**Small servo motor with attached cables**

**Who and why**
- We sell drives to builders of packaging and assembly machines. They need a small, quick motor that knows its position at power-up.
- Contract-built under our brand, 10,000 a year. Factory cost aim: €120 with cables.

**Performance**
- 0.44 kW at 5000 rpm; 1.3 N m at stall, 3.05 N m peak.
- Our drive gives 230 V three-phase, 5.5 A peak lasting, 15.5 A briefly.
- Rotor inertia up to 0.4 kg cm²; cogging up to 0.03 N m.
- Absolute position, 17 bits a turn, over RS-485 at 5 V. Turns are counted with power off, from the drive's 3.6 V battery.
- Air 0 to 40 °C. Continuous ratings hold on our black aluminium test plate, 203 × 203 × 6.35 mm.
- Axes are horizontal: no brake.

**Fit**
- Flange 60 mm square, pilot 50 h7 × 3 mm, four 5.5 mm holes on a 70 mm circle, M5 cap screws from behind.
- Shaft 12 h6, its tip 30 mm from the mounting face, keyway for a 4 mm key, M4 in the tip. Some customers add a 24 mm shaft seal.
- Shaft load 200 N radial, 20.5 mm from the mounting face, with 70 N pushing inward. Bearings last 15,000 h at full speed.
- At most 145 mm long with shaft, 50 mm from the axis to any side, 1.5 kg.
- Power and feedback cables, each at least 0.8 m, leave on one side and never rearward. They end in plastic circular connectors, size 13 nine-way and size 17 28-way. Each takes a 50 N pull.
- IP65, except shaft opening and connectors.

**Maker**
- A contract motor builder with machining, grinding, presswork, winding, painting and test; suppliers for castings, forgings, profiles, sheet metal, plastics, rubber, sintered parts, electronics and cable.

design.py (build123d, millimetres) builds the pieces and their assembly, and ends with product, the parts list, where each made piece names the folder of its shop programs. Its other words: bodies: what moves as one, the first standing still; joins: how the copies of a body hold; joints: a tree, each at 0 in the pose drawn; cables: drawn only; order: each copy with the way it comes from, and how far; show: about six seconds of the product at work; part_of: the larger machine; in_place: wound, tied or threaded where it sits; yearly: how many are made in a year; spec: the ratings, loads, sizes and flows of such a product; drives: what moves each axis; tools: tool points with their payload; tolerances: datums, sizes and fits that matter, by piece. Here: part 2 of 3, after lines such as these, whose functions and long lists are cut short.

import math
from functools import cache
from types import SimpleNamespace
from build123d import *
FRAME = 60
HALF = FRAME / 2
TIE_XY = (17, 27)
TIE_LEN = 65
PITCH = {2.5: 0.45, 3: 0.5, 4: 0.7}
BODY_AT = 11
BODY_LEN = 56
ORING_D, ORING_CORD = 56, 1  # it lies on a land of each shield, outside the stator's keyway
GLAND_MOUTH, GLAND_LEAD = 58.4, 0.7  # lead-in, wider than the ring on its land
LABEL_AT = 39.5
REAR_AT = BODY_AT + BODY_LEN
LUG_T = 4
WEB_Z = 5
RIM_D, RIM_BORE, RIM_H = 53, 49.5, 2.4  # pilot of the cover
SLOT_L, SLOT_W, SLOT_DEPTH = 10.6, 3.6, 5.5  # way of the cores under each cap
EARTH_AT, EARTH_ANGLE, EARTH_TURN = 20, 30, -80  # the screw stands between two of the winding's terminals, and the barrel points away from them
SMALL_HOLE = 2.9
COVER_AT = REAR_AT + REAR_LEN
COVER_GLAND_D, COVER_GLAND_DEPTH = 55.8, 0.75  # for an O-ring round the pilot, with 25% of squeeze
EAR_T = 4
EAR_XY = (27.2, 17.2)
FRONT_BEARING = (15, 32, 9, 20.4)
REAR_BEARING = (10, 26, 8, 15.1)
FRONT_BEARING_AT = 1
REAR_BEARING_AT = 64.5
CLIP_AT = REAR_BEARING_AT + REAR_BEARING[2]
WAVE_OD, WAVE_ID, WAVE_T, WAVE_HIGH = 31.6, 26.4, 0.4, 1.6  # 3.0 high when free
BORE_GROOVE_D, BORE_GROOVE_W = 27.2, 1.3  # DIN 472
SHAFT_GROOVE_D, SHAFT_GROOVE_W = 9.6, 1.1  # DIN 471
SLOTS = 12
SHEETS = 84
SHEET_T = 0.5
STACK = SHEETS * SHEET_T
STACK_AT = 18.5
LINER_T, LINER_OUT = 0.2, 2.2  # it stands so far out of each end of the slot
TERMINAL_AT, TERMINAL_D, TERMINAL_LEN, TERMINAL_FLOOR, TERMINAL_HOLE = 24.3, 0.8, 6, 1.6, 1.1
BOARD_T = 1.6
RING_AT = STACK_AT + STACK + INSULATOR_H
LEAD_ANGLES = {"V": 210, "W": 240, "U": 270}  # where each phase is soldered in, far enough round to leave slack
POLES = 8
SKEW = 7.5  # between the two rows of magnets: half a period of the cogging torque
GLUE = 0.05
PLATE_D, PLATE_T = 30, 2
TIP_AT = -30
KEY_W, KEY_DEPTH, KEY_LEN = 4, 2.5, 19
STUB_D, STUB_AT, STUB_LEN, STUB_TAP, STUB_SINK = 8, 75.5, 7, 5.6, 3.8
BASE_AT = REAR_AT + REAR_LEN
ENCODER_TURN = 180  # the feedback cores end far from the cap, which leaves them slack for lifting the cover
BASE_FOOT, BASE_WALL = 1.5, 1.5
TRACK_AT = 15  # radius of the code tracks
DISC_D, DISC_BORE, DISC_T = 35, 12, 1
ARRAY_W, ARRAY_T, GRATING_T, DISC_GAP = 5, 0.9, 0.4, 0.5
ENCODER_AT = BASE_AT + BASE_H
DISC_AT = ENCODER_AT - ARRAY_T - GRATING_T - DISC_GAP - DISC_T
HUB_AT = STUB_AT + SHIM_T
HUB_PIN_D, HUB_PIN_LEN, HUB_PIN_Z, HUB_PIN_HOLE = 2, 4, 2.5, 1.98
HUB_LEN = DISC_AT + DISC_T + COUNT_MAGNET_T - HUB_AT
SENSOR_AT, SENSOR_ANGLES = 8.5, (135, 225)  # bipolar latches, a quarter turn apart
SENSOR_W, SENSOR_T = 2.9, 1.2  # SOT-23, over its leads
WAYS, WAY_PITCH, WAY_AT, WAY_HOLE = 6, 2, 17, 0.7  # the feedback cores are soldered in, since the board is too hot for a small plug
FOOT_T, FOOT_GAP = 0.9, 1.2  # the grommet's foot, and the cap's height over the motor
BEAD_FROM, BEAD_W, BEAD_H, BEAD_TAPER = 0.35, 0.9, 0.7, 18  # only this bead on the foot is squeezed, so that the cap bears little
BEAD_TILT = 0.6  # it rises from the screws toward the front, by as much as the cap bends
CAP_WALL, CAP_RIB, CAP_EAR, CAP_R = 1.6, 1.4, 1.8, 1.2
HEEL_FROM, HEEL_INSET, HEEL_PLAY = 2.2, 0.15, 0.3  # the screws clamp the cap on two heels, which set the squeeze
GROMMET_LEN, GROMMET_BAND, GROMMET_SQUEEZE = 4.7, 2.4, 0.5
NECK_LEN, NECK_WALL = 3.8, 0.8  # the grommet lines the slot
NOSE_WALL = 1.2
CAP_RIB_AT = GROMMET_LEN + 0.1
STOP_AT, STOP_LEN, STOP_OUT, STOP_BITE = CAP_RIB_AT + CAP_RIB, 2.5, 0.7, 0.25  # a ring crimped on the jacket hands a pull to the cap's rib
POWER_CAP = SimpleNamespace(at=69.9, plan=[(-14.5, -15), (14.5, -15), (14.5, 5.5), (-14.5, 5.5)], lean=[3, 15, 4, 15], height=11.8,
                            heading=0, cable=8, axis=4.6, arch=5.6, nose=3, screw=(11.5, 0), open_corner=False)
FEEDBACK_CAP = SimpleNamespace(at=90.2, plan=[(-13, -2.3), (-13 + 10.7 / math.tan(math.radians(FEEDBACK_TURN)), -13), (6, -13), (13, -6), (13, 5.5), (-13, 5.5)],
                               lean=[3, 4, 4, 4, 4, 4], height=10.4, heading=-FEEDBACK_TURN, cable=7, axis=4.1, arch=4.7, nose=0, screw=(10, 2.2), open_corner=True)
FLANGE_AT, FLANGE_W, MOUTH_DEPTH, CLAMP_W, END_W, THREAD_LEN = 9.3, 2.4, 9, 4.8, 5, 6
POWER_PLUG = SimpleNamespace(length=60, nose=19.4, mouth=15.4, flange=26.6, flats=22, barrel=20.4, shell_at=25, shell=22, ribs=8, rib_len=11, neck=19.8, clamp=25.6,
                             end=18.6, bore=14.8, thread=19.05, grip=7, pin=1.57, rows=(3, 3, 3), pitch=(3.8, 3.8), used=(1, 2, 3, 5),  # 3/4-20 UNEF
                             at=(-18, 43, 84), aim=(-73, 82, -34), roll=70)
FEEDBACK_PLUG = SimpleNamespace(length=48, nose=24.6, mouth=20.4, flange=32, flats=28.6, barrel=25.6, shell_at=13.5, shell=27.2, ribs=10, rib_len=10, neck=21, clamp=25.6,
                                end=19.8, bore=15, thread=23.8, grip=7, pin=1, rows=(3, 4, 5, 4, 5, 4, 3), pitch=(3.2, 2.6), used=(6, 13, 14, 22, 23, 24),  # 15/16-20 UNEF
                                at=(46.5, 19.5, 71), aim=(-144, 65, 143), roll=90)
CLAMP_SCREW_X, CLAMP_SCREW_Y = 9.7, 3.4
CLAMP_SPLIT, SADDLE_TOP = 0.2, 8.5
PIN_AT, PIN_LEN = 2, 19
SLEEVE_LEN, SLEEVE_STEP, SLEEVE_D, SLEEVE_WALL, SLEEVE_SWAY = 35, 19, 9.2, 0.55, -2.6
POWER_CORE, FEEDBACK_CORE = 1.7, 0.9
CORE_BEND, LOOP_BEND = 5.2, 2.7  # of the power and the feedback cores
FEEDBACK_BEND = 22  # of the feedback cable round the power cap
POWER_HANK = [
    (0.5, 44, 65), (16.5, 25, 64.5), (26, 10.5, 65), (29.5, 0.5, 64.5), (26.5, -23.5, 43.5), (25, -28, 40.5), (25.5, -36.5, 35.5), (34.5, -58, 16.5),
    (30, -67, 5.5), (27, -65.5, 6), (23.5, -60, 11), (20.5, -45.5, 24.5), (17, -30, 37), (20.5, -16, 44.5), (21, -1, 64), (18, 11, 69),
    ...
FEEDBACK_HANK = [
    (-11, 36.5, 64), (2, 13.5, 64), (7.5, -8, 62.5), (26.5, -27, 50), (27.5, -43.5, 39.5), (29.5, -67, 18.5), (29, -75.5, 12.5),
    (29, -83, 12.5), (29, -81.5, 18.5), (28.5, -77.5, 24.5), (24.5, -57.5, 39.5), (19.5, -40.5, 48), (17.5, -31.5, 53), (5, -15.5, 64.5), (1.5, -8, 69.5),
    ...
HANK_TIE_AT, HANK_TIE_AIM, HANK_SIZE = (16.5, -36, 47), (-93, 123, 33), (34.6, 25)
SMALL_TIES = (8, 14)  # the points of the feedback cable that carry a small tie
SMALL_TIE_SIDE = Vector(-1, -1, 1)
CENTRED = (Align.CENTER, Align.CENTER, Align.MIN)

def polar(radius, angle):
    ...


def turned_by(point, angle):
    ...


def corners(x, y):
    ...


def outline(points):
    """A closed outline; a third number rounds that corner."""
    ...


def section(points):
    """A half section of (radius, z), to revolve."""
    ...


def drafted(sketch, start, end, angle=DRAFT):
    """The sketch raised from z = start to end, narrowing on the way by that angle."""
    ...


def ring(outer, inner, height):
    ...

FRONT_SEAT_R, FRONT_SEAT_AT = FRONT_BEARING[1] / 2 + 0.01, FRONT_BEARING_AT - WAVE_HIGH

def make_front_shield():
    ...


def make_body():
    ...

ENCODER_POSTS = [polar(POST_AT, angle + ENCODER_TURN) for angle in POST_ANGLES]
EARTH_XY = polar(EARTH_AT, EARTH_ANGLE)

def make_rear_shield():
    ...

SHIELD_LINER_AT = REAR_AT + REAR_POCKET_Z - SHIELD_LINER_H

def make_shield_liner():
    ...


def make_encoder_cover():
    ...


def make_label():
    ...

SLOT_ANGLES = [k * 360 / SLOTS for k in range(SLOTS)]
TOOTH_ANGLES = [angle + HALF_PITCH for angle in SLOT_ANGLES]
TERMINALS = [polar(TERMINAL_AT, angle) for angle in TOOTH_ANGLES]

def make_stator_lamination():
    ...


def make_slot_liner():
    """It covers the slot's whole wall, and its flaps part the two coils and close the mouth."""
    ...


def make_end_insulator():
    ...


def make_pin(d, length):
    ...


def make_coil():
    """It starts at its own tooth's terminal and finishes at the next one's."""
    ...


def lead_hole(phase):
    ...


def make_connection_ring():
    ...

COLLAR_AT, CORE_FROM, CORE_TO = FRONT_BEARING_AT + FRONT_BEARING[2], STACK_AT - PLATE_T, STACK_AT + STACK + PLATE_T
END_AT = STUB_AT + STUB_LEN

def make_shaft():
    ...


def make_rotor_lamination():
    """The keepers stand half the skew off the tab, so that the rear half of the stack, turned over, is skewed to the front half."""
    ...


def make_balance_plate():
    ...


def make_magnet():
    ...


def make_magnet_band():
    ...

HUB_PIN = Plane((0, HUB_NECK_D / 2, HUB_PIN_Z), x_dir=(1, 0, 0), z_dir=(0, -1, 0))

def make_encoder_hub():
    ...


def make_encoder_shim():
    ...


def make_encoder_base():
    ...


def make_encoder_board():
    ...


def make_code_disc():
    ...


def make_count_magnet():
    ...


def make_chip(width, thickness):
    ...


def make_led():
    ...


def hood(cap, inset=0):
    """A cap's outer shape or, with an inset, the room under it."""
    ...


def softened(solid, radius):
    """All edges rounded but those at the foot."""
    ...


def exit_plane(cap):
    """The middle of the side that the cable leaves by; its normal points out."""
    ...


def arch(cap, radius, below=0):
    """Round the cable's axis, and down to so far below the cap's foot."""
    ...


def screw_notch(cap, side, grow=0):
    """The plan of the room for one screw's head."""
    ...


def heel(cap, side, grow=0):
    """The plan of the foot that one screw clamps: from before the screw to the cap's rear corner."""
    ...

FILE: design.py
def outlet_cap(cap, hollow=True):
    with BuildPart() as room:
        add(hood(cap, CAP_WALL))
        for side in (-1, 1):
            add(drafted(screw_notch(cap, side, CAP_WALL), 0, cap.height, -1), mode=Mode.SUBTRACT)
        rib = outline([(STOP_AT - 0.1, 0), (STOP_AT, cap.height), (CAP_RIB_AT, cap.height), (CAP_RIB_AT + 0.1, 0)])
        extrude(exit_plane(cap) * (Rot(0, 90, 0) * rib), amount=HALF, both=True, mode=Mode.SUBTRACT)  # between the grommet and the stop ring
    with BuildPart() as part:
        add(softened(hood(cap), CAP_R))
        for side in (-1, 1):
            add(drafted(screw_notch(cap, side), CAP_EAR, cap.height + 1, -1), mode=Mode.SUBTRACT)
            add(drafted(heel(cap, side), 0, -FOOT_GAP, -1))
        if hollow:
            add([softened(cell, 0.5) for cell in room.solids()], mode=Mode.SUBTRACT)
            extrude(arch(cap, cap.arch), amount=-CAP_RIB_AT, mode=Mode.SUBTRACT)
            extrude(arch(cap, cap.cable / 2 + 0.1), amount=-STOP_AT, mode=Mode.SUBTRACT)
            with Locations(*[(side * cap.screw[0], cap.screw[1], -FOOT_GAP) for side in (-1, 1)]):
                Cone(SMALL_HOLE / 2 + 0.04, SMALL_HOLE / 2 - 0.04, FOOT_GAP + CAP_EAR, align=CENTRED, mode=Mode.SUBTRACT)
    return part.part


def grommet(cap):
    """Nitrile, 50 Shore A: a foot with a bead under the cap's walls, and a bush whose band the cap squeezes onto the cable."""
    with BuildSketch() as foot:
        add(outline([(x, y, CAP_R) for x, y in cap.plan]))
        for side in (-1, 1):
            add(heel(cap, side, HEEL_PLAY), mode=Mode.SUBTRACT)
    outer, inner = [offset(foot.sketch, -inset, kind=Kind.INTERSECTION) for inset in (BEAD_FROM, BEAD_FROM + BEAD_W)]
    crest = FOOT_T + BEAD_H
    with BuildPart() as part:
        extrude(foot.sketch, amount=FOOT_T)
        add(drafted(outer, FOOT_T, crest + 0.3, BEAD_TAPER))
        add(drafted(inner, FOOT_T, crest + 0.3, -BEAD_TAPER), mode=Mode.SUBTRACT)
        split(bisect_by=Plane((0, cap.screw[1], crest), z_dir=(0, *polar(1, 90 - BEAD_TILT))), keep=Keep.BOTTOM)
        for radius, length in ((cap.arch + GROMMET_SQUEEZE, GROMMET_BAND), (cap.arch - 0.1, GROMMET_LEN)):
            extrude(Pos(0, 0, FOOT_GAP) * arch(cap, radius, FOOT_GAP - FOOT_T), amount=-length)
        with BuildSketch():
            SlotOverall(SLOT_L, SLOT_W)
        extrude(amount=-NECK_LEN)
        with BuildSketch(Plane.XY.offset(FOOT_T)):
            SlotOverall(SLOT_L - 2 * NECK_WALL, SLOT_W - 2 * NECK_WALL)
        extrude(amount=-FOOT_T - NECK_LEN, mode=Mode.SUBTRACT)
        with Locations(exit_plane(cap)):
            with Locations((0, FOOT_GAP + cap.axis)):
                if cap.nose:
                    Cone(cap.cable / 2 + NOSE_WALL, cap.cable / 2 + NOSE_WALL - 0.3, cap.nose, align=CENTRED)
                Hole(cap.cable / 2, GROMMET_LEN + 0.1)
    return part.part


def make_stop_ring(cap):
    """As crimped, sunk into the jacket."""
    return ring(cap.cable + 2 * STOP_OUT, cap.cable - 2 * STOP_BITE, STOP_LEN)


def make_power_cap():
    return outlet_cap(POWER_CAP)


def make_feedback_cap():
    return outlet_cap(FEEDBACK_CAP)


def make_power_grommet():
    return grommet(POWER_CAP)


def make_feedback_grommet():
    return grommet(FEEDBACK_CAP)


# ---------------------------------------------------------------- connectors

def cavities(plug):
    """The contacts' places, in the order of their numbers."""
    across, down = plug.pitch
    return [((k - (count - 1) / 2) * across, ((len(plug.rows) - 1) / 2 - row) * down) for row, count in enumerate(plug.rows) for k in range(count)]


def clamp_at(plug):
    return plug.length - END_W - CLAMP_W


def cable_offset(plug):
    """The saddle presses the cable to the far side of the bore."""
    return -(plug.bore - plug.grip) / 2


def make_receptacle(plug):
    crest, root, end = plug.nose / 2, plug.nose / 2 - 1, plug.shell_at + THREAD_LEN
    turns = [point for z in (1.8, 5.2) for point in ((crest, z), (root, z + 0.3), (root, z + 1.5), (crest, z + 1.8))]
    with BuildPart() as part:
        revolve(section([(0, MOUTH_DEPTH), (plug.mouth / 2, MOUTH_DEPTH), (plug.mouth / 2, 0), (crest, 0, 0.5), *turns, (crest, FLANGE_AT), (plug.barrel / 2, FLANGE_AT),
                         (plug.barrel / 2, plug.shell_at), (plug.thread / 2, plug.shell_at), (plug.thread / 2, end), (0, end)]))
        with BuildSketch(Plane.XY.offset(FLANGE_AT)):
            Circle(plug.flange / 2)
            Rectangle(plug.flange, plug.flats, mode=Mode.INTERSECT)
        extrude(amount=FLANGE_W)
        with BuildSketch():
            for angle, width in ((90, 3.2), (20, 1.6), (160, 1.6), (230, 1.6), (310, 1.6)):  # keyways
                with PolarLocations(plug.mouth / 2, 1, start_angle=angle):
                    Rectangle(1.2, width)
        extrude(amount=MOUTH_DEPTH, mode=Mode.SUBTRACT)
        with Locations(*cavities(plug)):
            Hole(plug.pin / 2 + 0.5)
    return part.part


def make_backshell(plug):
    clamp, bore, shell = clamp_at(plug), plug.bore / 2, plug.shell / 2
    thread_end, rib_end = plug.shell_at + THREAD_LEN + 0.5, plug.shell_at + plug.rib_len
    with BuildPart() as part:
        revolve(section([(plug.thread / 2, plug.shell_at), (shell + 0.4, plug.shell_at, 0.4), (shell + 0.4, plug.shell_at + 1.5), (shell, plug.shell_at + 1.5), (shell - 0.2, rib_end),
                         (plug.neck / 2, clamp), (plug.end / 2, clamp), (plug.end / 2, plug.length, 0.9), (bore, plug.length, 0.9), (bore, clamp),
                         (plug.thread / 2 - 1, rib_end), (plug.thread / 2 - 1, thread_end), (plug.thread / 2, thread_end)]))
        with Locations((0, 0, plug.shell_at + 0.5)):
            with PolarLocations(shell - 0.1, plug.ribs):
                add(grip_rib(plug.rib_len - 0.5))
        revolve(section([(bore, clamp), (plug.clamp / 2, clamp, 0.6), (plug.clamp / 2, clamp + CLAMP_W, 1.2), (bore, clamp + CLAMP_W)]))
        with Locations((0, CLAMP_SPLIT, clamp)):
            Box(plug.flange + 2, plug.flange, CLAMP_W, align=(Align.CENTER, Align.MIN, Align.MIN), mode=Mode.SUBTRACT)  # slot for the saddle
        with Locations(*[Location((side * CLAMP_SCREW_X, 0, clamp + CLAMP_W / 2), (-90, 0, 0)) for side in (-1, 1)]):
            Hole(2.3 / 2)
    return part.part


def grip_rib(length):
    with BuildPart() as rib:
        revolve(section([(0, 0), (1.2, 0), (1.2, length, 0.8), (0, length)]))
    return rib.part


def make_saddle(plug):
    with BuildPart() as part:
        with BuildSketch(Plane.XY.offset(0.2)):
            Circle(plug.clamp / 2)
            with Locations((0, CLAMP_SPLIT + 0.6)):
                RectangleRounded(plug.clamp, SADDLE_TOP - CLAMP_SPLIT - 0.6, 0.3, align=(Align.CENTER, Align.MIN), mode=Mode.INTERSECT)
            with Locations(*[(side * (CLAMP_SCREW_X + 2), CLAMP_SCREW_Y + 5) for side in (-1, 1)]):
                Rectangle(10, 10, mode=Mode.SUBTRACT)  # seats of the screws
            Rectangle(plug.bore - 2, 4)  # tongue
            with Locations((0, cable_offset(plug))):
                Circle(plug.grip / 2, mode=Mode.SUBTRACT)
        extrude(amount=CLAMP_W - 0.4)
        with Locations(*[Location((side * CLAMP_SCREW_X, 0, CLAMP_W / 2), (-90, 0, 0)) for side in (-1, 1)]):
            Hole(3.1 / 2)
    return part.part


def make_contact(plug):
    tip, body, neck = plug.pin / 2, plug.pin / 2 + 0.5, MOUTH_DEPTH - PIN_AT
    with BuildPart() as pin:
        revolve(section([(0, 0), (tip, 0, 0.8 * tip), (tip, neck), (body, neck), (body, PIN_LEN), (body - 0.35, PIN_LEN), (body - 0.35, PIN_LEN - 3), (0, PIN_LEN - 3)]))
    return pin.part


def make_sleeve():
    """Heat shrink over the cores and the jacket's end; z = 0 is the backshell's mouth."""
    stations = [(-END_W - CLAMP_W - 1, POWER_PLUG.grip), (0, POWER_PLUG.grip), (SLEEVE_STEP - 2, POWER_PLUG.grip), (SLEEVE_STEP + 1, SLEEVE_D), (SLEEVE_LEN, SLEEVE_D)]
    with BuildPart() as sleeve:
        for wall, mode in ((0, Mode.ADD), (SLEEVE_WALL, Mode.SUBTRACT)):
            for z, d in stations:
                with BuildSketch(Plane.XY.offset(z)):
                    with Locations((SLEEVE_SWAY * max(z, 0) / SLEEVE_LEN, 0)):
                        Circle(d / 2 - wall)
            loft(ruled=True, mode=mode)
    return sleeve.part


def make_cable_tie(long, across, width, thick, head, head_turn):
    """Closed round a bundle of that size; the head stands on the +x end, turned by that angle."""
    with BuildPart() as tie:
        with BuildSketch():
            for grow, mode in ((2 * thick, Mode.ADD), (0, Mode.SUBTRACT)):
                SlotOverall(long + grow, across + grow, mode=mode)
        extrude(amount=width / 2, both=True)
        x, y = polar((across + thick) / 2, head_turn)
        with BuildSketch(Plane(((long - across) / 2 + x, y, 0), x_dir=(-y, x, 0), z_dir=(x, y, 0))):
            RectangleRounded(head[0], head[1], 1)
        extrude(amount=head[2])
    return tie.part


# ---------------------------------------------------------------- standard parts

def ball_track(size):
    """Radius of the balls' circle, and of a ball."""
    bore, outside, *_ = size
    return (bore + outside) / 4, 0.28 * (outside - bore) / 2


def make_bearing_inner(size):
    bore, _, width, shoulder = size
    track, ball = ball_track(size)
    with BuildPart() as part:
        revolve(section([(bore / 2, 0, 0.3), (shoulder / 2, 0), (shoulder / 2, width), (bore / 2, width, 0.3)]))
        with Locations((0, 0, width / 2)):
            Torus(track, ball + 0.03, mode=Mode.SUBTRACT)
    return part.part


def make_bearing_outer(size):
    bore, outside, width, shoulder = size
    track, ball = ball_track(size)
    lip, rim = shoulder / 2 + 0.05, 2 * track - shoulder / 2
    with BuildPart() as part:
        revolve(section([(lip, 0.4), (rim, 0.4), (rim, 0), (outside / 2, 0, 0.45), (outside / 2, width, 0.45), (rim, width), (rim, width - 0.4), (lip, width - 0.4),
                         (lip, width - 1.2), (rim, width - 1.2), (rim, 1.2), (lip, 1.2)]))
        with Locations((0, 0, width / 2)):
            Torus(track, ball)
    return part.part


def make_wave_washer():
    wave = (WAVE_HIGH - WAVE_T) / 2
    rims = [Edge.make_spline([(*polar(d / 2, angle), wave + polar(wave, 3 * angle)[0]) for angle in range(0, 360, 10)], periodic=True) for d in (WAVE_ID, WAVE_OD)]
    with BuildPart() as washer:
        extrude(Face.make_surface_from_curves(*rims), amount=WAVE_T, dir=(0, 0, 1))
    return washer.part


def make_bore_circlip():  # DIN 472 26 x 1.2
    outer, lug, back, hole, gap = BORE_GROOVE_D / 2, 4.7, 2.8, 2, 5.3
    reach, across = outer - lug + hole, gap / 2 + hole
    turn = math.asin(across / reach)
    with BuildPart() as clip:
        with BuildSketch() as flat:
            Circle(outer + back)
            with Locations((0, -0.2 * back)):
                Circle(outer - 0.8 * back, mode=Mode.SUBTRACT)
            with Locations(Rot(0, 0, math.degrees(turn))):
                with Locations((-gap / 4, -outer)):
                    Rectangle(2 * hole + gap / 2, 2 * lug)
            mirror(about=Plane.YZ)
            Circle(outer, mode=Mode.INTERSECT)
            Rectangle(gap, 2 * outer, align=(Align.CENTER, Align.MAX), mode=Mode.SUBTRACT)
            fillet(flat.vertices(), 0.2 * back)
            with Locations(*[(side * across, -reach * math.cos(turn)) for side in (-1, 1)]):
                Circle(hole / 2, mode=Mode.SUBTRACT)
        extrude(amount=BORE_GROOVE_W - 0.1)
    return clip.part


def make_shaft_circlip():  # DIN 471 10 x 1
    inner, lug, back, hole, wide, gap = SHAFT_GROOVE_D / 2, 3.3, 1.8, 1.5, 3, 2.4
    across = (gap + wide) / 2
    with BuildPart() as clip:
        with BuildSketch() as flat:
            with Locations((0, 0.2 * back)):
                Circle(inner + 0.8 * back)
            with Locations((-across, -0.6 * inner), (across, -0.6 * inner)):
                Rectangle(wide, inner + lug, align=(Align.CENTER, Align.MAX))
            Circle(inner + lug, mode=Mode.INTERSECT)
            Circle(inner, mode=Mode.SUBTRACT)
            Rectangle(gap, inner + 2 * lug, align=(Align.CENTER, Align.MAX), mode=Mode.SUBTRACT)
            fillet(flat.vertices(), 0.15 * back)
            down = math.sqrt((inner + lug - hole) ** 2 - across**2)
            with Locations((-across, -down), (across, -down)):
                Circle(hole / 2, mode=Mode.SUBTRACT)
        extrude(amount=SHAFT_GROOVE_W - 0.1)
    return clip.part


def make_o_ring(bore):
    with BuildPart() as seal:
        Torus((bore + ORING_CORD) / 2, ORING_CORD / 2)
    return seal.part


TAG_D, TAG_T, TAG_LEN, TAG_BARREL_D, TAG_BARREL_LEN = 5.7, 0.75, 9, 3.3, 4.8  # crimp ring terminal M3
LOCK_WASHER = (6.2, 3.6, 0.8)  # DIN 127 B for M3, pressed flat


def make_earth_tag():
    neck = TAG_LEN - TAG_BARREL_LEN
    with BuildPart() as tag:
        with BuildSketch():
            Circle(TAG_D / 2)
            Rectangle(neck + 0.6, 0.85 * TAG_BARREL_D, align=(Align.MIN, Align.CENTER))
            Circle(3.2 / 2, mode=Mode.SUBTRACT)
        extrude(amount=TAG_T)
        with BuildSketch(Plane.YZ.offset(neck)):
            with Locations((0, TAG_BARREL_D / 2 + 0.02)):
                Circle(TAG_BARREL_D / 2)
                Circle(TAG_BARREL_D / 2 - TAG_T, mode=Mode.SUBTRACT)
        extrude(amount=TAG_BARREL_LEN)
    return tag.part


def make_lock_washer():
    outside, _, thick = LOCK_WASHER
    with BuildPart() as washer:
        add(ring(*LOCK_WASHER))
        with Locations(Location((outside / 2, 0, thick / 2), (30, 0, 0))):
            Box(outside / 2, 0.25, 4 * thick, mode=Mode.SUBTRACT)  # the slanting split
    return washer.part


def make_screw(d, length, head, high, crown, socket=None, point=0.35):
    """The head bears on z = 0; a hexagon socket of that size, or a cross recess."""
    with BuildPart() as part:
        revolve(section([(0, -length), (d / 2 - min(point, 0.4 * d), -length), (d / 2, -length + point), (d / 2, 0), (head / 2, 0), (head / 2, high, crown), (0, high)]))
        with BuildSketch(Plane.XY.offset(high)):
            if socket:
                RegularPolygon(socket / 2, 6, major_radius=False)
            else:
                Rectangle(0.5 * head, 0.12 * head)
                Rectangle(0.12 * head, 0.5 * head)
        extrude(amount=-0.55 * high, mode=Mode.SUBTRACT)
    return part.part


# ---------------------------------------------------------------- places

MOTOR = Location(Plane((0, 0, HALF), x_dir=(-1, 0, 0), z_dir=(0, 1, 0)))
FLIP = Rot(180, 0, 0)


def at(station, x=0, y=0, turn=0):
    return MOTOR * Pos(x, y, station) * Rot(0, 0, turn)


def on_encoder(station, x=0, y=0):
    return at(station, turn=ENCODER_TURN) * Pos(x, y)


def aimed(point, aim):
    """z points along a bearing and a tilt from upright; the third angle rolls it."""
    return Pos(*point) * Rot(0, 0, aim[0]) * Rot(0, aim[1], 0) * Rot(0, 0, aim[2])


def cap_place(cap, lift=0):
    return Pos(0, cap.at, FRAME + lift)


def stop_place(cap):
    return cap_place(cap, FOOT_GAP) * Location(exit_plane(cap)) * Pos(0, cap.axis, -STOP_AT - STOP_LEN)


def plug_place(plug):
    return aimed(plug.at, plug.aim) * Pos(0, 0, -plug.length)


def clamp_screws(plug):
    return [plug_place(plug) * Location((side * CLAMP_SCREW_X, CLAMP_SCREW_Y, clamp_at(plug) + CLAMP_W / 2), (-90, 0, 0)) for side in (-1, 1)]


def contacts(plug):
    return [plug_place(plug) * Rot(0, 0, plug.roll) * Pos(*cavities(plug)[number - 1], PIN_AT) for number in plug.used]


def heading(before, point, after):
    a, b = Vector(point) - Vector(before), Vector(after) - Vector(point)
    return (a / a.dot(a) + b / b.dot(b)).normalized()


def small_tie_place(index):
    way = heading(*FEEDBACK_HANK[index - 1:index + 2])
    return Location(Plane(FEEDBACK_HANK[index], x_dir=way.cross(SMALL_TIE_SIDE), z_dir=way))


SLEEVE_PLACE = plug_place(POWER_PLUG) * Pos(0, cable_offset(POWER_PLUG), POWER_PLUG.length)
POLE_ANGLES = [k * 360 / POLES for k in range(POLES)]
MAGNET_PLACES = [(STACK_AT + row * STACK / 2 + GLUE, angle + (0.5 - row) * SKEW) for row in (0, 1) for angle in POLE_ANGLES]
TURNED_OVER = Pos(0, 0, SHEET_T) * Rot(0, 180, 0)
ORING_IN = GLAND_LEAD + 0.6  # from a joint face
WEB_AT = REAR_AT + WEB_Z
BOARD_TOP = ENCODER_AT + BOARD_T

if __name__ == "__main__":
    stator_lamination, rotor_lamination = make_stator_lamination(), make_rotor_lamination()
    liner, insulator, coil, magnet, plate = make_slot_liner(), make_end_insulator(), make_coil(), make_magnet(), make_balance_plate()
    o_ring, label, terminal, sensor = make_o_ring(ORING_D), make_label(), make_pin(TERMINAL_D, TERMINAL_LEN), make_chip(SENSOR_W, SENSOR_T)
    tie_screw, small_screw, encoder_screw = make_screw(3, TIE_LEN, 5.5, 3, 0.3, 2.5), make_screw(2.5, 8, 5, 2.1, 1.2), make_screw(2.5, 16, 5, 2.1, 1.2)
    cap_screw, clamp_screw = make_screw(2.5, 6, 5, 2.1, 1.2), make_screw(2.9, 13, 5.5, 2.4, 1.3, point=2.3)
    power_pin, signal_pin = make_contact(POWER_PLUG), make_contact(FEEDBACK_PLUG)
    small_tie = make_cable_tie(FEEDBACK_CAP.cable + 0.3, FEEDBACK_CAP.cable + 0.2, 2.5, 0.8, (3.5, 3.5, 2), 0)
    assembly = Compound(children=[
        at(0) * make_front_shield(),  # Front shield-1
        at(BODY_AT) * make_body(),  # Body-1
        at(REAR_AT) * make_rear_shield(),  # Rear shield-1
        at(COVER_AT) * make_encoder_cover(),  # Encoder cover-1
        at(SHIELD_LINER_AT) * make_shield_liner(),  # Shield liner-1

        at(COVER_AT + COVER_GLAND_DEPTH / 2) * make_o_ring(RIM_D),  # Cover O-ring-1
        *[at(station) * o_ring for station in (BODY_AT + ORING_IN, REAR_AT - ORING_IN)],  # O-ring
        *[at(REAR_AT + LUG_T, x, y) * tie_screw for x, y in corners(*TIE_XY)],  # Tie screw with thread lock
        *[at(COVER_AT + EAR_T, x, y) * small_screw for x, y in corners(*EAR_XY)],  # Cover screw with thread lock
        *[Location(Plane((side * HALF, LABEL_AT, HALF), x_dir=(0, 1, 0), z_dir=(side, 0, 0))) * label for side in (-1, 1)],  # Label
        *[at(STACK_AT + k * SHEET_T) * stator_lamination for k in range(SHEETS)],  # Stator lamination
        *[at(STACK_AT - LINER_OUT, turn=angle) * liner for angle in SLOT_ANGLES],  # Slot liner
        at(STACK_AT) * FLIP * insulator,  # End insulator-1
        at(STACK_AT + STACK) * insulator,  # End insulator-2
        *[at(STACK_AT + STACK + TERMINAL_FLOOR, x, y) * terminal for x, y in TERMINALS],  # Terminal pin
        *[at(STACK_AT + STACK / 2, turn=angle) * coil for angle in TOOTH_ANGLES],  # Stator coil
        at(RING_AT) * make_connection_ring(),  # Connection ring-1
        at(WEB_AT, *EARTH_XY, turn=EARTH_TURN) * FLIP * make_earth_tag(),  # Earth tag-1
        at(WEB_AT - TAG_T, *EARTH_XY) * FLIP * make_lock_washer(),  # Earth lock washer-1
        at(WEB_AT - TAG_T - LOCK_WASHER[2], *EARTH_XY) * FLIP * make_screw(3, 6, 5.7, 1.65, 1.35, 2),  # Earth screw-1
        at(0) * make_shaft(),  # Shaft-1
        *[at(STACK_AT + k * SHEET_T) * (Location() if k < SHEETS / 2 else TURNED_OVER) * rotor_lamination for k in range(SHEETS)],  # Rotor lamination
        *[at(station) * plate for station in (CORE_FROM, CORE_TO - PLATE_T)],  # Balance plate
        *[at(station, turn=angle) * magnet for station, angle in MAGNET_PLACES],  # Rotor magnet
        at(STACK_AT) * make_magnet_band(),  # Magnet band-1
        at(FRONT_BEARING_AT) * make_bearing_inner(FRONT_BEARING),  # Front bearing inner ring-1
        at(FRONT_BEARING_AT) * make_bearing_outer(FRONT_BEARING),  # Front bearing outer ring-1
        at(FRONT_SEAT_AT) * make_wave_washer(),  # Wave washer-1
        at(REAR_BEARING_AT) * make_bearing_inner(REAR_BEARING),  # Rear bearing inner ring-1
        at(REAR_BEARING_AT) * make_bearing_outer(REAR_BEARING),  # Rear bearing outer ring-1
        at(CLIP_AT) * make_bore_circlip(),  # Bore circlip-1
        at(CLIP_AT) * make_shaft_circlip(),  # Shaft circlip-1
        on_encoder(BASE_AT) * make_encoder_base(),  # Encoder base-1
        on_encoder(BASE_AT + BASE_FOOT, TRACK_AT) * make_led(),  # Encoder LED-1
        at(STUB_AT) * make_encoder_shim(),  # Encoder shim-1
        at(HUB_AT) * make_encoder_hub(),  # Encoder hub-1
        at(HUB_AT) * Location(HUB_PIN) * make_pin(HUB_PIN_D, HUB_PIN_LEN),  # Hub pin-1
        at(DISC_AT) * make_code_disc(),  # Code disc-1
        at(DISC_AT + DISC_T) * make_count_magnet(),  # Turn count magnet-1
        at(HUB_AT + HUB_LEN) * make_screw(3, 8, 5.5, 3, 0.3, 2.5),  # Hub screw with thread lock-1
        on_encoder(ENCODER_AT) * make_encoder_board(),  # Encoder board-1
        on_encoder(ENCODER_AT - ARRAY_T, TRACK_AT) * make_chip(ARRAY_W, ARRAY_T),  # Photodiode array-1
        on_encoder(ENCODER_AT - ARRAY_T - GRATING_T, TRACK_AT) * make_chip(ARRAY_W - 1, GRATING_T),  # Grating-1
        *[at(ENCODER_AT - SENSOR_T, turn=ENCODER_TURN + angle) * Pos(SENSOR_AT, 0) * sensor for angle in SENSOR_ANGLES],  # Turn sensor
        *[at(BOARD_TOP, x, y) * encoder_screw for x, y in ENCODER_POSTS],  # Encoder screw with thread lock
        cap_place(POWER_CAP) * make_power_grommet(),  # Power grommet-1
        stop_place(POWER_CAP) * make_stop_ring(POWER_CAP),  # Power stop ring-1
        cap_place(POWER_CAP, FOOT_GAP) * make_power_cap(),  # Power cap-1
        cap_place(FEEDBACK_CAP) * make_feedback_grommet(),  # Feedback grommet-1
        stop_place(FEEDBACK_CAP) * make_stop_ring(FEEDBACK_CAP),  # Feedback stop ring-1
        cap_place(FEEDBACK_CAP, FOOT_GAP) * make_feedback_cap(),  # Feedback cap-1
        *[cap_place(cap, FOOT_GAP + CAP_EAR) * Pos(side * cap.screw[0], cap.screw[1]) * cap_screw for cap in (POWER_CAP, FEEDBACK_CAP) for side in (-1, 1)],  # Cap screw with thread lock
        plug_place(POWER_PLUG) * Rot(0, 0, POWER_PLUG.roll) * make_receptacle(POWER_PLUG),  # Power connector-1
        *[place * power_pin for place in contacts(POWER_PLUG)],  # Power contact
        plug_place(POWER_PLUG) * make_backshell(POWER_PLUG),  # Power backshell-1
        plug_place(POWER_PLUG) * Pos(0, 0, clamp_at(POWER_PLUG)) * make_saddle(POWER_PLUG),  # Power saddle-1
        SLEEVE_PLACE * make_sleeve(),  # Shrink sleeve-1
        plug_place(FEEDBACK_PLUG) * Rot(0, 0, FEEDBACK_PLUG.roll) * make_receptacle(FEEDBACK_PLUG),  # Feedback connector-1
        *[place * signal_pin for place in contacts(FEEDBACK_PLUG)],  # Feedback contact
        plug_place(FEEDBACK_PLUG) * make_backshell(FEEDBACK_PLUG),  # Feedback backshell-1
        plug_place(FEEDBACK_PLUG) * Pos(0, 0, clamp_at(FEEDBACK_PLUG)) * make_saddle(FEEDBACK_PLUG),  # Feedback saddle-1
        *[place * clamp_screw for plug in (POWER_PLUG, FEEDBACK_PLUG) for place in clamp_screws(plug)],  # Saddle screw
        aimed(HANK_TIE_AT, HANK_TIE_AIM) * make_cable_tie(*HANK_SIZE, 3.6, 1.2, (6.4, 6.2, 4), -60),  # Large cable tie-1
        *[small_tie_place(index) * small_tie for index in SMALL_TIES],  # Small cable tie
    ])


# ---------------------------------------------------------------- cables

def spot(place, point, way=None):
    """A point of a cable, and the way that it runs there, from a piece's coordinates."""
    here = (place * Pos(*point)).position
    return (here, ((place * Pos(Vector(point) + Vector(way))).position - here).normalized()) if way else (here, None)


def cable(d, finish, spots):
    ways = [way or heading(spots[k - 1][0], point, spots[k + 1][0]) for k, (point, way) in enumerate(spots)]
    return {"d": d, "finish": finish, "through": [["frame", [round(v, 2) for v in point], [round(v, 3) for v in way]] for (point, _), way in zip(spots, ways)]}


def outlet(cap, depth, x=0, y=0, way=1):
    """On the cable's axis, so deep in the grommet."""
    return spot(cap_place(cap, FOOT_GAP) * Location(exit_plane(cap)), (x, cap.axis + y, -depth), (0, 0, way))


def round_power_cap(angle):
    """On the feedback cable's quarter circle from its outlet, in which it sinks by 1."""
    cos, sin = polar(1, angle)
    return spot(cap_place(FEEDBACK_CAP, FOOT_GAP) * Location(exit_plane(FEEDBACK_CAP)), (FEEDBACK_BEND * (1 - cos), FEEDBACK_CAP.axis - sin, FEEDBACK_BEND * sin + 1), (sin, 0, cos))


JACKET_IN = STOP_AT + STOP_LEN + 1
CORES_AT = WEB_AT - TAG_BARREL_D / 2
SLEEVE_WAY = Vector(SLEEVE_SWAY, 0, SLEEVE_LEN).normalized()
JACKET_END = SLEEVE_STEP + 2


def in_sleeve(z, x=0, y=0):
    return spot(SLEEVE_PLACE, (SLEEVE_SWAY * max(z, 0) / SLEEVE_LEN + x, y, z), -SLEEVE_WAY if z > 0 else (0, 0, -1))


def in_clamp(z, x=0, y=0):
    return spot(plug_place(FEEDBACK_PLUG), (x, cable_offset(FEEDBACK_PLUG) + y, z), (0, 0, -1))


def round_hub(radius, angle):
    return spot(MOTOR, (*polar(radius, angle), CORES_AT), (*polar(1, angle + 90), 0))


def power_core(k, end):
    """From the jacket's end down through the slot and round the bearing's hub to that angle. The innermost core ends first, so that none crosses another."""
    x, centre = (1.5 - k) * POWER_CORE, (-1.5 * POWER_CORE - CORE_BEND, 27)
    radius, start = math.hypot(*centre) + centre[0] - x, math.degrees(math.atan2(centre[1], centre[0]))
    lay = turned_by((POWER_CORE / 2, POWER_CORE / 2), 90 * (k + 1))  # two by two in the jacket
    return [outlet(POWER_CAP, JACKET_IN, *lay, way=-1), spot(MOTOR, (x, HALF + FOOT_GAP + POWER_CAP.axis + lay[1] - CORE_BEND, POWER_CAP.at), (0, -1, 0)),
            spot(MOTOR, (x, centre[1], POWER_CAP.at), (0, -1, 0)), spot(MOTOR, (*polar(radius, start), POWER_CAP.at), (*polar(1, start + 90), 0)),
            *[round_hub(radius, angle) for angle in range(end, round(start) + 10, -30)[::-1]]]


def phase_core(k, phase):
    """The innermost one dives under its neighbour to reach its hole."""
    angle, slant = LEAD_ANGLES[phase], (0, 0.6) if k else (1.6, 0.6)
    return [*power_core(k, angle - 20), spot(MOTOR, (*lead_hole(phase), RING_AT + BOARD_T + 0.1), (*turned_by(slant, angle), -1))]


def earth_core():
    """The outermost core and the longest: it has the most slack, so that it is the last to take a pull."""
    tag = at(CORES_AT, *EARTH_XY, turn=EARTH_TURN)
    return [*power_core(len(LEAD_ANGLES), max(LEAD_ANGLES.values()) + 30), *[spot(tag, (x, 0, 0), (-1, 0, 0)) for x in (TAG_LEN + 2, TAG_LEN - TAG_BARREL_LEN / 2)]]


def feedback_core(k):
    """Down through the slot in two rows, across under the cover's end, and into the board from behind."""
    x, station, hole = ((WAYS - 1) / 2 - k) * WAY_PITCH, FEEDBACK_CAP.at, -WAY_AT
    column, row = (k // 2 - 1) * (FEEDBACK_CORE + 0.2), (k % 2 - 0.5) * (FEEDBACK_CORE + 0.1)
    over, down = station + 2 * LOOP_BEND, (0, -1, 0)
    slot = [spot(MOTOR, (-SLOT_L / 5 - column, y, station + row), down) for y in (HALF + 1, HALF - SLOT_DEPTH)]
    way = [(HALF / 3, over, down), (hole + LOOP_BEND, over, down), (hole, over - LOOP_BEND, (0, 0, -1)), (hole, BOARD_TOP + 0.1, (0, 0, -1))]
    return [outlet(FEEDBACK_CAP, JACKET_IN, -row, column, way=-1), *slot, *[spot(MOTOR, (x, y, z), heading) for y, z, heading in way]]


def into_contact(place):
    return spot(place, (0, 0, PIN_LEN - 2), (0, 0, -1))


POWER_COLOURS = ["white plastic", "black plastic", "red plastic", "green plastic"]  # V, W, U, earth
POWER_CONTACTS = [contacts(POWER_PLUG)[k] for k in (1, 2, 0, 3)]
POWER_LAY = [(0, 1.8), (1.3, 1.3), (-1.8, 0), (0.4, -1.2)]
FEEDBACK_COLOURS = ["brown plastic", "blue plastic", "white plastic", "red plastic", "black plastic", "green plastic"]  # battery, data +, data -, 5 V, common, screen
FEEDBACK_LAY = [polar(1.8, angle) for angle in (90, 150, 30, 210, 270, 330)]


def copies(name, count, first=1):
    return [f"{name}-{k}" for k in range(first, first + count)]


def made(name, material, finish, **more):
    return {name: {"folder": name.lower().replace(" ", "_"), "material": material, "finish": finish, **more}}


def bought(name, material, finish, grams, **more):
    return {"bought": name, "material": material, "finish": finish, "grams": grams, **more}


def thread(d, start, end, male=False, pitch=None):
    return {"male": male, "d": d, "pitch": pitch or PITCH[d], "from": list(start), "to": list(end)}


def connector_pieces(name, plug, size, rating, grams):
    housing, clamp = f"circular connector CPC size {size}, free-hanging receptacle with crimp pin contacts, {rating}", f"cable clamp CPC size {size}, backshell with saddle"
    span = (0, 0, plug.shell_at), (0, 0, plug.shell_at + THREAD_LEN)
    return {f"{name} connector": bought(housing, "PA6-GF30 V0", "black plastic", grams, threads=[thread(plug.thread, *span, male=True, pitch=1.27)]),
            f"{name} contact": bought(housing, "brass, gold plated", "gold", 0.4),  # sold loose, crimped on the cores and latched into the housing; listed as one unit with it
            f"{name} backshell": bought(clamp, "PA6-GF30 V0", "black plastic", 8, threads=[thread(plug.thread, *span, pitch=1.27)]),
            f"{name} saddle": bought(clamp, "PA6-GF30 V0", "black plastic", 1)}


def bearing_pieces(name, number, size, inner, outer):
    unit = f"ball bearing {number}-2RS C3, {size[0]} x {size[1]} x {size[2]}"
    return {f"{name} bearing {part} ring": bought(unit, "bearing steel 100Cr6", "bright steel", grams) for part, grams in (("inner", inner), ("outer", outer))}


def put(names, way, travel):
    return {"put": [names] if isinstance(names, str) else names, "from": list(way), "travel": travel}


def connector_steps(name, plug, screws, *sleeve):
    rear, top = spot(plug_place(plug), (0, 0, 0), (0, 0, 1))[1], spot(plug_place(plug), (0, 0, 0), (0, 1, 0))[1]
    return [{"put": [f"{name} connector-1", *copies(f"{name} contact", len(plug.used))]}, put(f"{name} backshell-1", rear, 20), *[put(piece, rear, 15) for piece in sleeve],
            put(f"{name} saddle-1", top, 15), put(screws, top, 20)]


REAR, FRONT, UP = (0, 1, 0), (0, -1, 0), (0, 0, 1)
STATOR_SHEETS, ROTOR_SHEETS = copies("Stator lamination", SHEETS), copies("Rotor lamination", SHEETS)
COILS, PINS, MAGNETS = copies("Stator coil", SLOTS), copies("Terminal pin", SLOTS), copies("Rotor magnet", len(MAGNET_PLACES))

product = {
    "name": "AC servo motor, 60 mm flange, 0.44 kW, with absolute encoder",
    "yearly": 10000,
    "pieces": {
        **made("Front shield", "aluminium A380", "aluminium"),
        **made("Body", "aluminium 6063-T6", "black paint"),
        **made("Rear shield", "aluminium A380", "aluminium"),
        **made("Encoder cover", "aluminium A380", "aluminium"),
        **made("Shield liner", "PET", "white plastic", flexible=True),
        **made("Label", "PET", "white plastic"),
        **made("Stator lamination", "electrical steel M400-50A", "steel"),
        **made("End insulator", "PBT-GF30 V0", "#e6dfc8 plastic"),
        **made("Connection ring", "FR4", "green"),
        **made("Shaft", "alloy steel 42CrMo4", "bright steel"),
        **made("Rotor lamination", "electrical steel M400-50A", "steel"),
        **made("Balance plate", "brass C260", "brass"),
        **made("Encoder base", "PPS-GF40", "black plastic"),
        **made("Encoder hub", "aluminium 6061-T6", "aluminium"),
        **made("Encoder board", "FR4", "green"),
        **made("Power cap", "PA6-GF30 V0", "black plastic"),
        **made("Feedback cap", "PA6-GF30 V0", "black plastic"),
        **made("Power grommet", "rubber NBR", "black rubber"),
        **made("Feedback grommet", "rubber NBR", "black rubber"),
        "Stator coil": bought("enamelled copper wire 0.224, class H, 270 turns wound on the tooth", "copper", "copper", 10.6),
        "Terminal pin": bought("terminal pin for coil formers, 0.8 x 6, with a knurled foot", "phosphor bronze, tinned", "tinned", 0.026),
        "Slot liner": bought("slot insulation, aramid-polyester laminate 0.2, class F, cut and creased from the roll", "aramid paper", "white plastic", 0.38, flexible=True),
        "Rotor magnet": bought("arc magnet NdFeB N42SH, crowned, 31 x 25.7 x 20.9", "neodymium", "nickel", 3.8),
        "Magnet band": bought("glass banding tape with epoxy, 0.18 thick", "glass fibre", "#d9cf9a plastic", 1.3),
        **bearing_pieces("Front", 6002, FRONT_BEARING, 9, 21),
        **bearing_pieces("Rear", 6000, REAR_BEARING, 5, 14),
        "Wave washer": bought("wave spring washer for bearing 6201, 31.6 x 26.4 x 0.4, 50 N", "spring steel", "bright steel", 0.744, flexible=True),
        "Bore circlip": bought("bore circlip DIN 472 26 x 1.2, groove 27.2 x 1.3", "spring steel", "blackened spring steel", 1.593, flexible=True),
        "Shaft circlip": bought("shaft circlip DIN 471 10 x 1, groove 9.6 x 1.1", "spring steel", "blackened spring steel", 0.427, flexible=True),
        "O-ring": {"bought": f"ORING {ORING_D}x{ORING_CORD}", "material": "rubber NBR"},
        "Cover O-ring": {"bought": f"ORING {RIM_D}x{ORING_CORD}", "material": "rubber NBR"},
        "Tie screw with thread lock": {"bought": f"ISO4762 M3x{TIE_LEN}", "finish": "zinc steel"},
        "Cover screw with thread lock": {"bought": "ISO7045 M2.5x8"},
        "Cap screw with thread lock": {"bought": "ISO7045 M2.5x6"},
        "Encoder screw with thread lock": {"bought": "ISO7045 M2.5x16"},
        "Hub screw with thread lock": {"bought": "ISO4762 M3x8"},
        "Hub pin": {"bought": f"ISO2338 {HUB_PIN_D}x{HUB_PIN_LEN}"},
        "Encoder shim": bought("shim ring 8 x 14 x 0.5, steel, DIN 988", "steel strip, cold rolled", "steel", 0.407),
        "Earth screw": {"bought": "ISO7380 M3x6", "finish": "zinc steel"},
        "Earth lock washer": bought("spring lock washer M3, DIN 127 B, 3.1 x 6.2 x 0.8", "zinc steel", "zinc steel", 0.114),
        "Saddle screw": {"bought": "TAPPING 2.9x13"},
        "Earth tag": bought("bare crimp ring terminal M3, 0.5-1.5 mm2", "copper, tinned", "tinned", 0.42),
        "Power stop ring": bought("crimp ferrule for a jacket of 8, 2.5 long", "brass", "brass", 0.54),
        "Feedback stop ring": bought("crimp ferrule for a jacket of 7, 2.5 long", "brass", "brass", 0.47),
        "Code disc": bought("encoder code disc 35 x 12 x 1, chrome on glass, absolute 17 bit", "glass", "clear", 2.1),
        "Grating": bought("fixed grating for an optical encoder, 4 x 4 x 0.4, chrome on glass", "glass", "clear", 0.02),
        "Photodiode array": bought("photodiode array for optical encoders, QFN32 5 x 5, 3.3 V", "epoxy", "black plastic", 0.06),
        "Encoder LED": bought("collimated point-source infrared LED for encoders, TO-46 with lens, 850 nm, 20 mA, with formed legs", "glass", "clear", 0.3),
        "Turn sensor": bought("bipolar magnetoresistive latch TMR1202, SOT-23, 1.7 mT, always on, 1.5 uA", "epoxy", "black plastic", 0.015),
        "Turn count magnet": bought("ring magnet 12 x 8 x 1, bonded NdFeB, diametral", "neodymium", "nickel", 0.4),
        **connector_pieces("Power", POWER_PLUG, 13, "9 ways, 600 V 13 A", 11),
        **connector_pieces("Feedback", FEEDBACK_PLUG, 17, "28 ways, 7.5 A", 10),
        "Shrink sleeve": bought("heat-shrink cable sleeve 12/4, adhesive lined", "polyolefin", "black rubber", 0.8, flexible=True),
        "Large cable tie": bought("cable tie 3.6 x 140, nylon, 180 N", "pa66", "black plastic", 0.71, flexible=True),
        "Small cable tie": bought("cable tie 2.5 x 100, nylon, 80 N", "pa66", "black plastic", 0.3, flexible=True),
    },
    "bodies": {
        "frame": ["Front shield-1"],
        "rotor": ["Shaft-1", *ROTOR_SHEETS, *copies("Balance plate", 2), *MAGNETS, "Magnet band-1", "Front bearing inner ring-1", "Rear bearing inner ring-1", "Shaft circlip-1",
                  "Encoder shim-1", "Encoder hub-1", "Hub pin-1", "Code disc-1", "Turn count magnet-1", "Hub screw with thread lock-1"],
    },
    "joins": [
        *[[a, b, "glue"] for a, b in zip(STATOR_SHEETS, STATOR_SHEETS[1:])],  # bonding varnish on the strip
        *[[sheet, "Body-1", "press"] for sheet in STATOR_SHEETS],  # the bonded stack is wetted with retaining compound for 180 C, dropped into the heated body and shrunk in
        *[[coil, insulator, "glue"] for coil in COILS for insulator in copies("End insulator", 2)],  # impregnating resin
        *[[coil, f"Slot liner-{k}", "glue"] for k, coil in enumerate(COILS, 1)],
        *[[pin, "End insulator-2", "press"] for pin in PINS],
        *[[coil, PINS[(k + end) % SLOTS], "solder"] for k, coil in enumerate(COILS) for end in (0, 1)],
        *[[pin, "Connection ring-1", "solder"] for pin in PINS],
        ["Shield liner-1", "Rear shield-1", "glue"],
        *[[piece, "Shaft-1", "press"] for piece in (*ROTOR_SHEETS, *copies("Balance plate", 2), "Front bearing inner ring-1", "Rear bearing inner ring-1", "Encoder hub-1")],
        *[[magnet, other, "glue"] for k, magnet in enumerate(MAGNETS) for other in (f"Balance plate-{1 + k // POLES}", "Magnet band-1")],  # the epoxy's bed is on the core's laminations, and runs out to the plate
        ["Rear bearing outer ring-1", "Rear shield-1", "glue"],  # retaining compound: the circlip's play would move the code disc
        ["Power grommet-1", "Rear shield-1", "glue"], ["Power grommet-1", "Body-1", "glue"],  # bedded in sealant, which closes the joint under it
        ["Bore circlip-1", "Rear shield-1", "snap"], ["Shaft circlip-1", "Shaft-1", "snap"],
        ["Hub pin-1", "Encoder hub-1", "press"], ["Code disc-1", "Encoder hub-1", "glue"], ["Turn count magnet-1", "Encoder hub-1", "glue"],
        ["Encoder LED-1", "Encoder base-1", "glue"], ["Encoder LED-1", "Encoder board-1", "solder"],
        ["Photodiode array-1", "Encoder board-1", "solder"], ["Grating-1", "Photodiode array-1", "glue"],
        *[[sensor, "Encoder board-1", "solder"] for sensor in copies("Turn sensor", 2)],
        ["Label-1", "Body-1", "glue"], ["Label-2", "Body-1", "glue"],
    ],
    "joints": [{"name": "shaft", "type": "hinge", "on": "frame", "moves": "rotor", "at": [0, 0, HALF], "axis": list(FRONT)}],
    "drives": [{"joint": "shaft", "by": [COILS[0], MAGNETS[0]], "rated": 1.3, "peak": 3.05, "speed": 5000 * 6, "brake": False}],
    "tools": [{"on": "Shaft-1", "at": [0, TIP_AT + KEY_LEN / 2, HALF], "payload_kg": 20}],
    # Rails, all from the servo drive in its cabinet, which also holds the fuses, the current limit and the stop circuit:
    #   U, V, W: 230 V three-phase, 5.5 A peak lasting and 15.5 A briefly; power contacts 1, 2, 3, cores of 0.75 mm2 insulated for 150 C, connection ring, terminal pins, coils in delta
    #   earth: power contact 5, green core, crimped tag under its own screw in the rear shield
    #   5 V, 0.15 A, and common: feedback contacts 22 and 23, encoder board (LED, controller, line driver)
    #   3.6 V battery, 10 uA: feedback contact 6, resistor and diode, then the controller and the two turn sensors on the encoder board
    #   serial data, RS-485: feedback contacts 13 and 14; screen: contact 24. There is no brake and no thermal sensor.
    #   The feedback cores too are insulated for 150 C; they are soldered into the encoder board.
    # Each core runs unbroken from its contact to its terminal; it is drawn only where it stands out of the jacket
    "cables": [
        cable(POWER_CAP.cable, "black rubber", [outlet(POWER_CAP, JACKET_IN), outlet(POWER_CAP, -1), *[(Vector(point), None) for point in POWER_HANK], in_sleeve(SLEEVE_LEN), in_sleeve(JACKET_END)]),
        cable(FEEDBACK_CAP.cable, "black rubber", [outlet(FEEDBACK_CAP, JACKET_IN), *map(round_power_cap, (0, 45, 90)), *[(Vector(point), None) for point in FEEDBACK_HANK],
                                                   in_clamp(FEEDBACK_PLUG.length), in_clamp(clamp_at(FEEDBACK_PLUG))]),
        *[cable(POWER_CORE, colour, phase_core(k, phase)) for k, (phase, colour) in enumerate(zip(LEAD_ANGLES, POWER_COLOURS))],
        cable(POWER_CORE, POWER_COLOURS[-1], earth_core()),
        *[cable(POWER_CORE, colour, [in_sleeve(JACKET_END + 0.5, *lay), in_sleeve(0, *lay), in_sleeve(-END_W - CLAMP_W - 1, *lay),
                                     spot(place, (0, 0, POWER_PLUG.shell_at + THREAD_LEN - PIN_AT), (0, 0, -1)), into_contact(place)])
          for colour, lay, place in zip(POWER_COLOURS, POWER_LAY, POWER_CONTACTS)],
        *[cable(FEEDBACK_CORE, colour, feedback_core(k)) for k, colour in enumerate(FEEDBACK_COLOURS)],
        *[cable(FEEDBACK_CORE, colour, [in_clamp(clamp_at(FEEDBACK_PLUG) + 0.5, *lay), spot(place, (0, 0, PIN_LEN + 1), (0, 0, -1)), into_contact(place)])
          for colour, lay, place in zip(FEEDBACK_COLOURS, FEEDBACK_LAY, contacts(FEEDBACK_PLUG))],
    ],
    "order": [
        {"group": "terminal end", "steps": [{"put": ["End insulator-2"]}, put(PINS, REAR, 10)]},
        {"group": "stator", "steps": [
            {"put": STATOR_SHEETS[:1]},
            *[put(sheet, REAR, 10) for sheet in STATOR_SHEETS[1:]],
            put(copies("Slot liner", SLOTS), REAR, STACK + 10),
            put("End insulator-1", FRONT, 10),
            put("@terminal end", REAR, 10),
            *[{"put": [coil], "in_place": "wound"} for coil in COILS],
            put("Connection ring-1", REAR, 10)]},
        {"group": "housed stator", "steps": [{"put": ["Body-1"]}, put("@stator", REAR, BODY_LEN + 5)]},
        {"group": "rear end", "steps": [
            {"put": ["Rear shield-1"]},
            put(["Rear bearing inner ring-1", "Rear bearing outer ring-1"], REAR, 20),
            put("Bore circlip-1", REAR, 15),
            put("Shield liner-1", FRONT, 15),
            put("O-ring-2", FRONT, 10)]},
        {"group": "pinned hub", "steps": [{"put": ["Encoder hub-1"]}, put("Hub pin-1", UP, 10)]},
        {"group": "rotor", "steps": [
            {"put": ["Shaft-1"]},
            *[put(piece, REAR, END_AT - CORE_FROM + 5) for piece in ("Balance plate-1", *ROTOR_SHEETS, "Balance plate-2")],  # lined up on pins through their holes and pressed on as one pack
            *[put(magnet, spot(MOTOR, (0, 0, 0), (*polar(1, angle), 0))[1], 10) for magnet, (_, angle) in zip(MAGNETS, MAGNET_PLACES)],
            {"put": ["Magnet band-1"], "in_place": "wound"},
            put(["Front bearing inner ring-1", "Front bearing outer ring-1"], FRONT, 45),
            put("@rear end", REAR, 25),  # pressed on in the open, by a sleeve on the bearing's inner ring
            put("Shaft circlip-1", REAR, 15),
            put("Encoder shim-1", REAR, 15),  # picked by the depth gauged from the rear shield's face to the shaft's shoulder
            put("@pinned hub", REAR, 20),  # pressed on without its disc, with the shaft's tip on the anvil, so that no bearing takes the force
            put("Hub screw with thread lock-1", REAR, 20),
            put("Earth tag-1", FRONT, 15),  # crimped on its core, after the power cores have been led through the slot
            put("Earth lock washer-1", FRONT, 15),
            put("Earth screw-1", FRONT, 20)]},
        {"group": "light source", "steps": [{"put": ["Encoder base-1"]}, put("Encoder LED-1", FRONT, 20)]},
        {"group": "board", "steps": [{"put": ["Encoder board-1"]}, put(["Photodiode array-1", *copies("Turn sensor", 2)], FRONT, 10), put("Grating-1", FRONT, 10)]},
        {"group": "power connector", "steps": connector_steps("Power", POWER_PLUG, copies("Saddle screw", 2), "Shrink sleeve-1")},
        {"group": "feedback connector", "steps": connector_steps("Feedback", FEEDBACK_PLUG, copies("Saddle screw", 2, 3))},
        {"put": ["Front shield-1"]},
        put("Wave washer-1", REAR, 20),
        put("O-ring-1", REAR, 10),
        put("@housed stator", REAR, 20),
        put("@rotor", REAR, RING_AT - TIP_AT + 10),  # the front bearing guides it through the stator's bore; the phase cores are soldered to the ring 25 short of home
        put(copies("Tie screw with thread lock", 4), REAR, TIE_LEN + 15),
        put("Power grommet-1", UP, 15),  # grommets and stop rings are on their cables beforehand
        put("Power stop ring-1", UP, 15),
        put("Power cap-1", UP, 20),
        put(copies("Cap screw with thread lock", 2), UP, 20),
        put("@light source", REAR, 20),  # its bore passes over the hub's flange
        put("Code disc-1", REAR, 15),  # its tracks are centred under a microscope while the shaft turns in its own bearings; then ultraviolet light sets the glue
        put("Turn count magnet-1", REAR, 15),
        put("@board", REAR, 15),  # the feedback cores are led through the cover and its O-ring, soldered in and steadied with epoxy beforehand, so that no flux falls on the disc
        put(copies("Encoder screw with thread lock", 3), REAR, 25),  # a direct current now holds the rotor at electrical zero, and the controller stores the disc's offset
        put("Cover O-ring-1", REAR, 25),
        put("Encoder cover-1", REAR, 25),
        put(copies("Cover screw with thread lock", 4), REAR, 30),
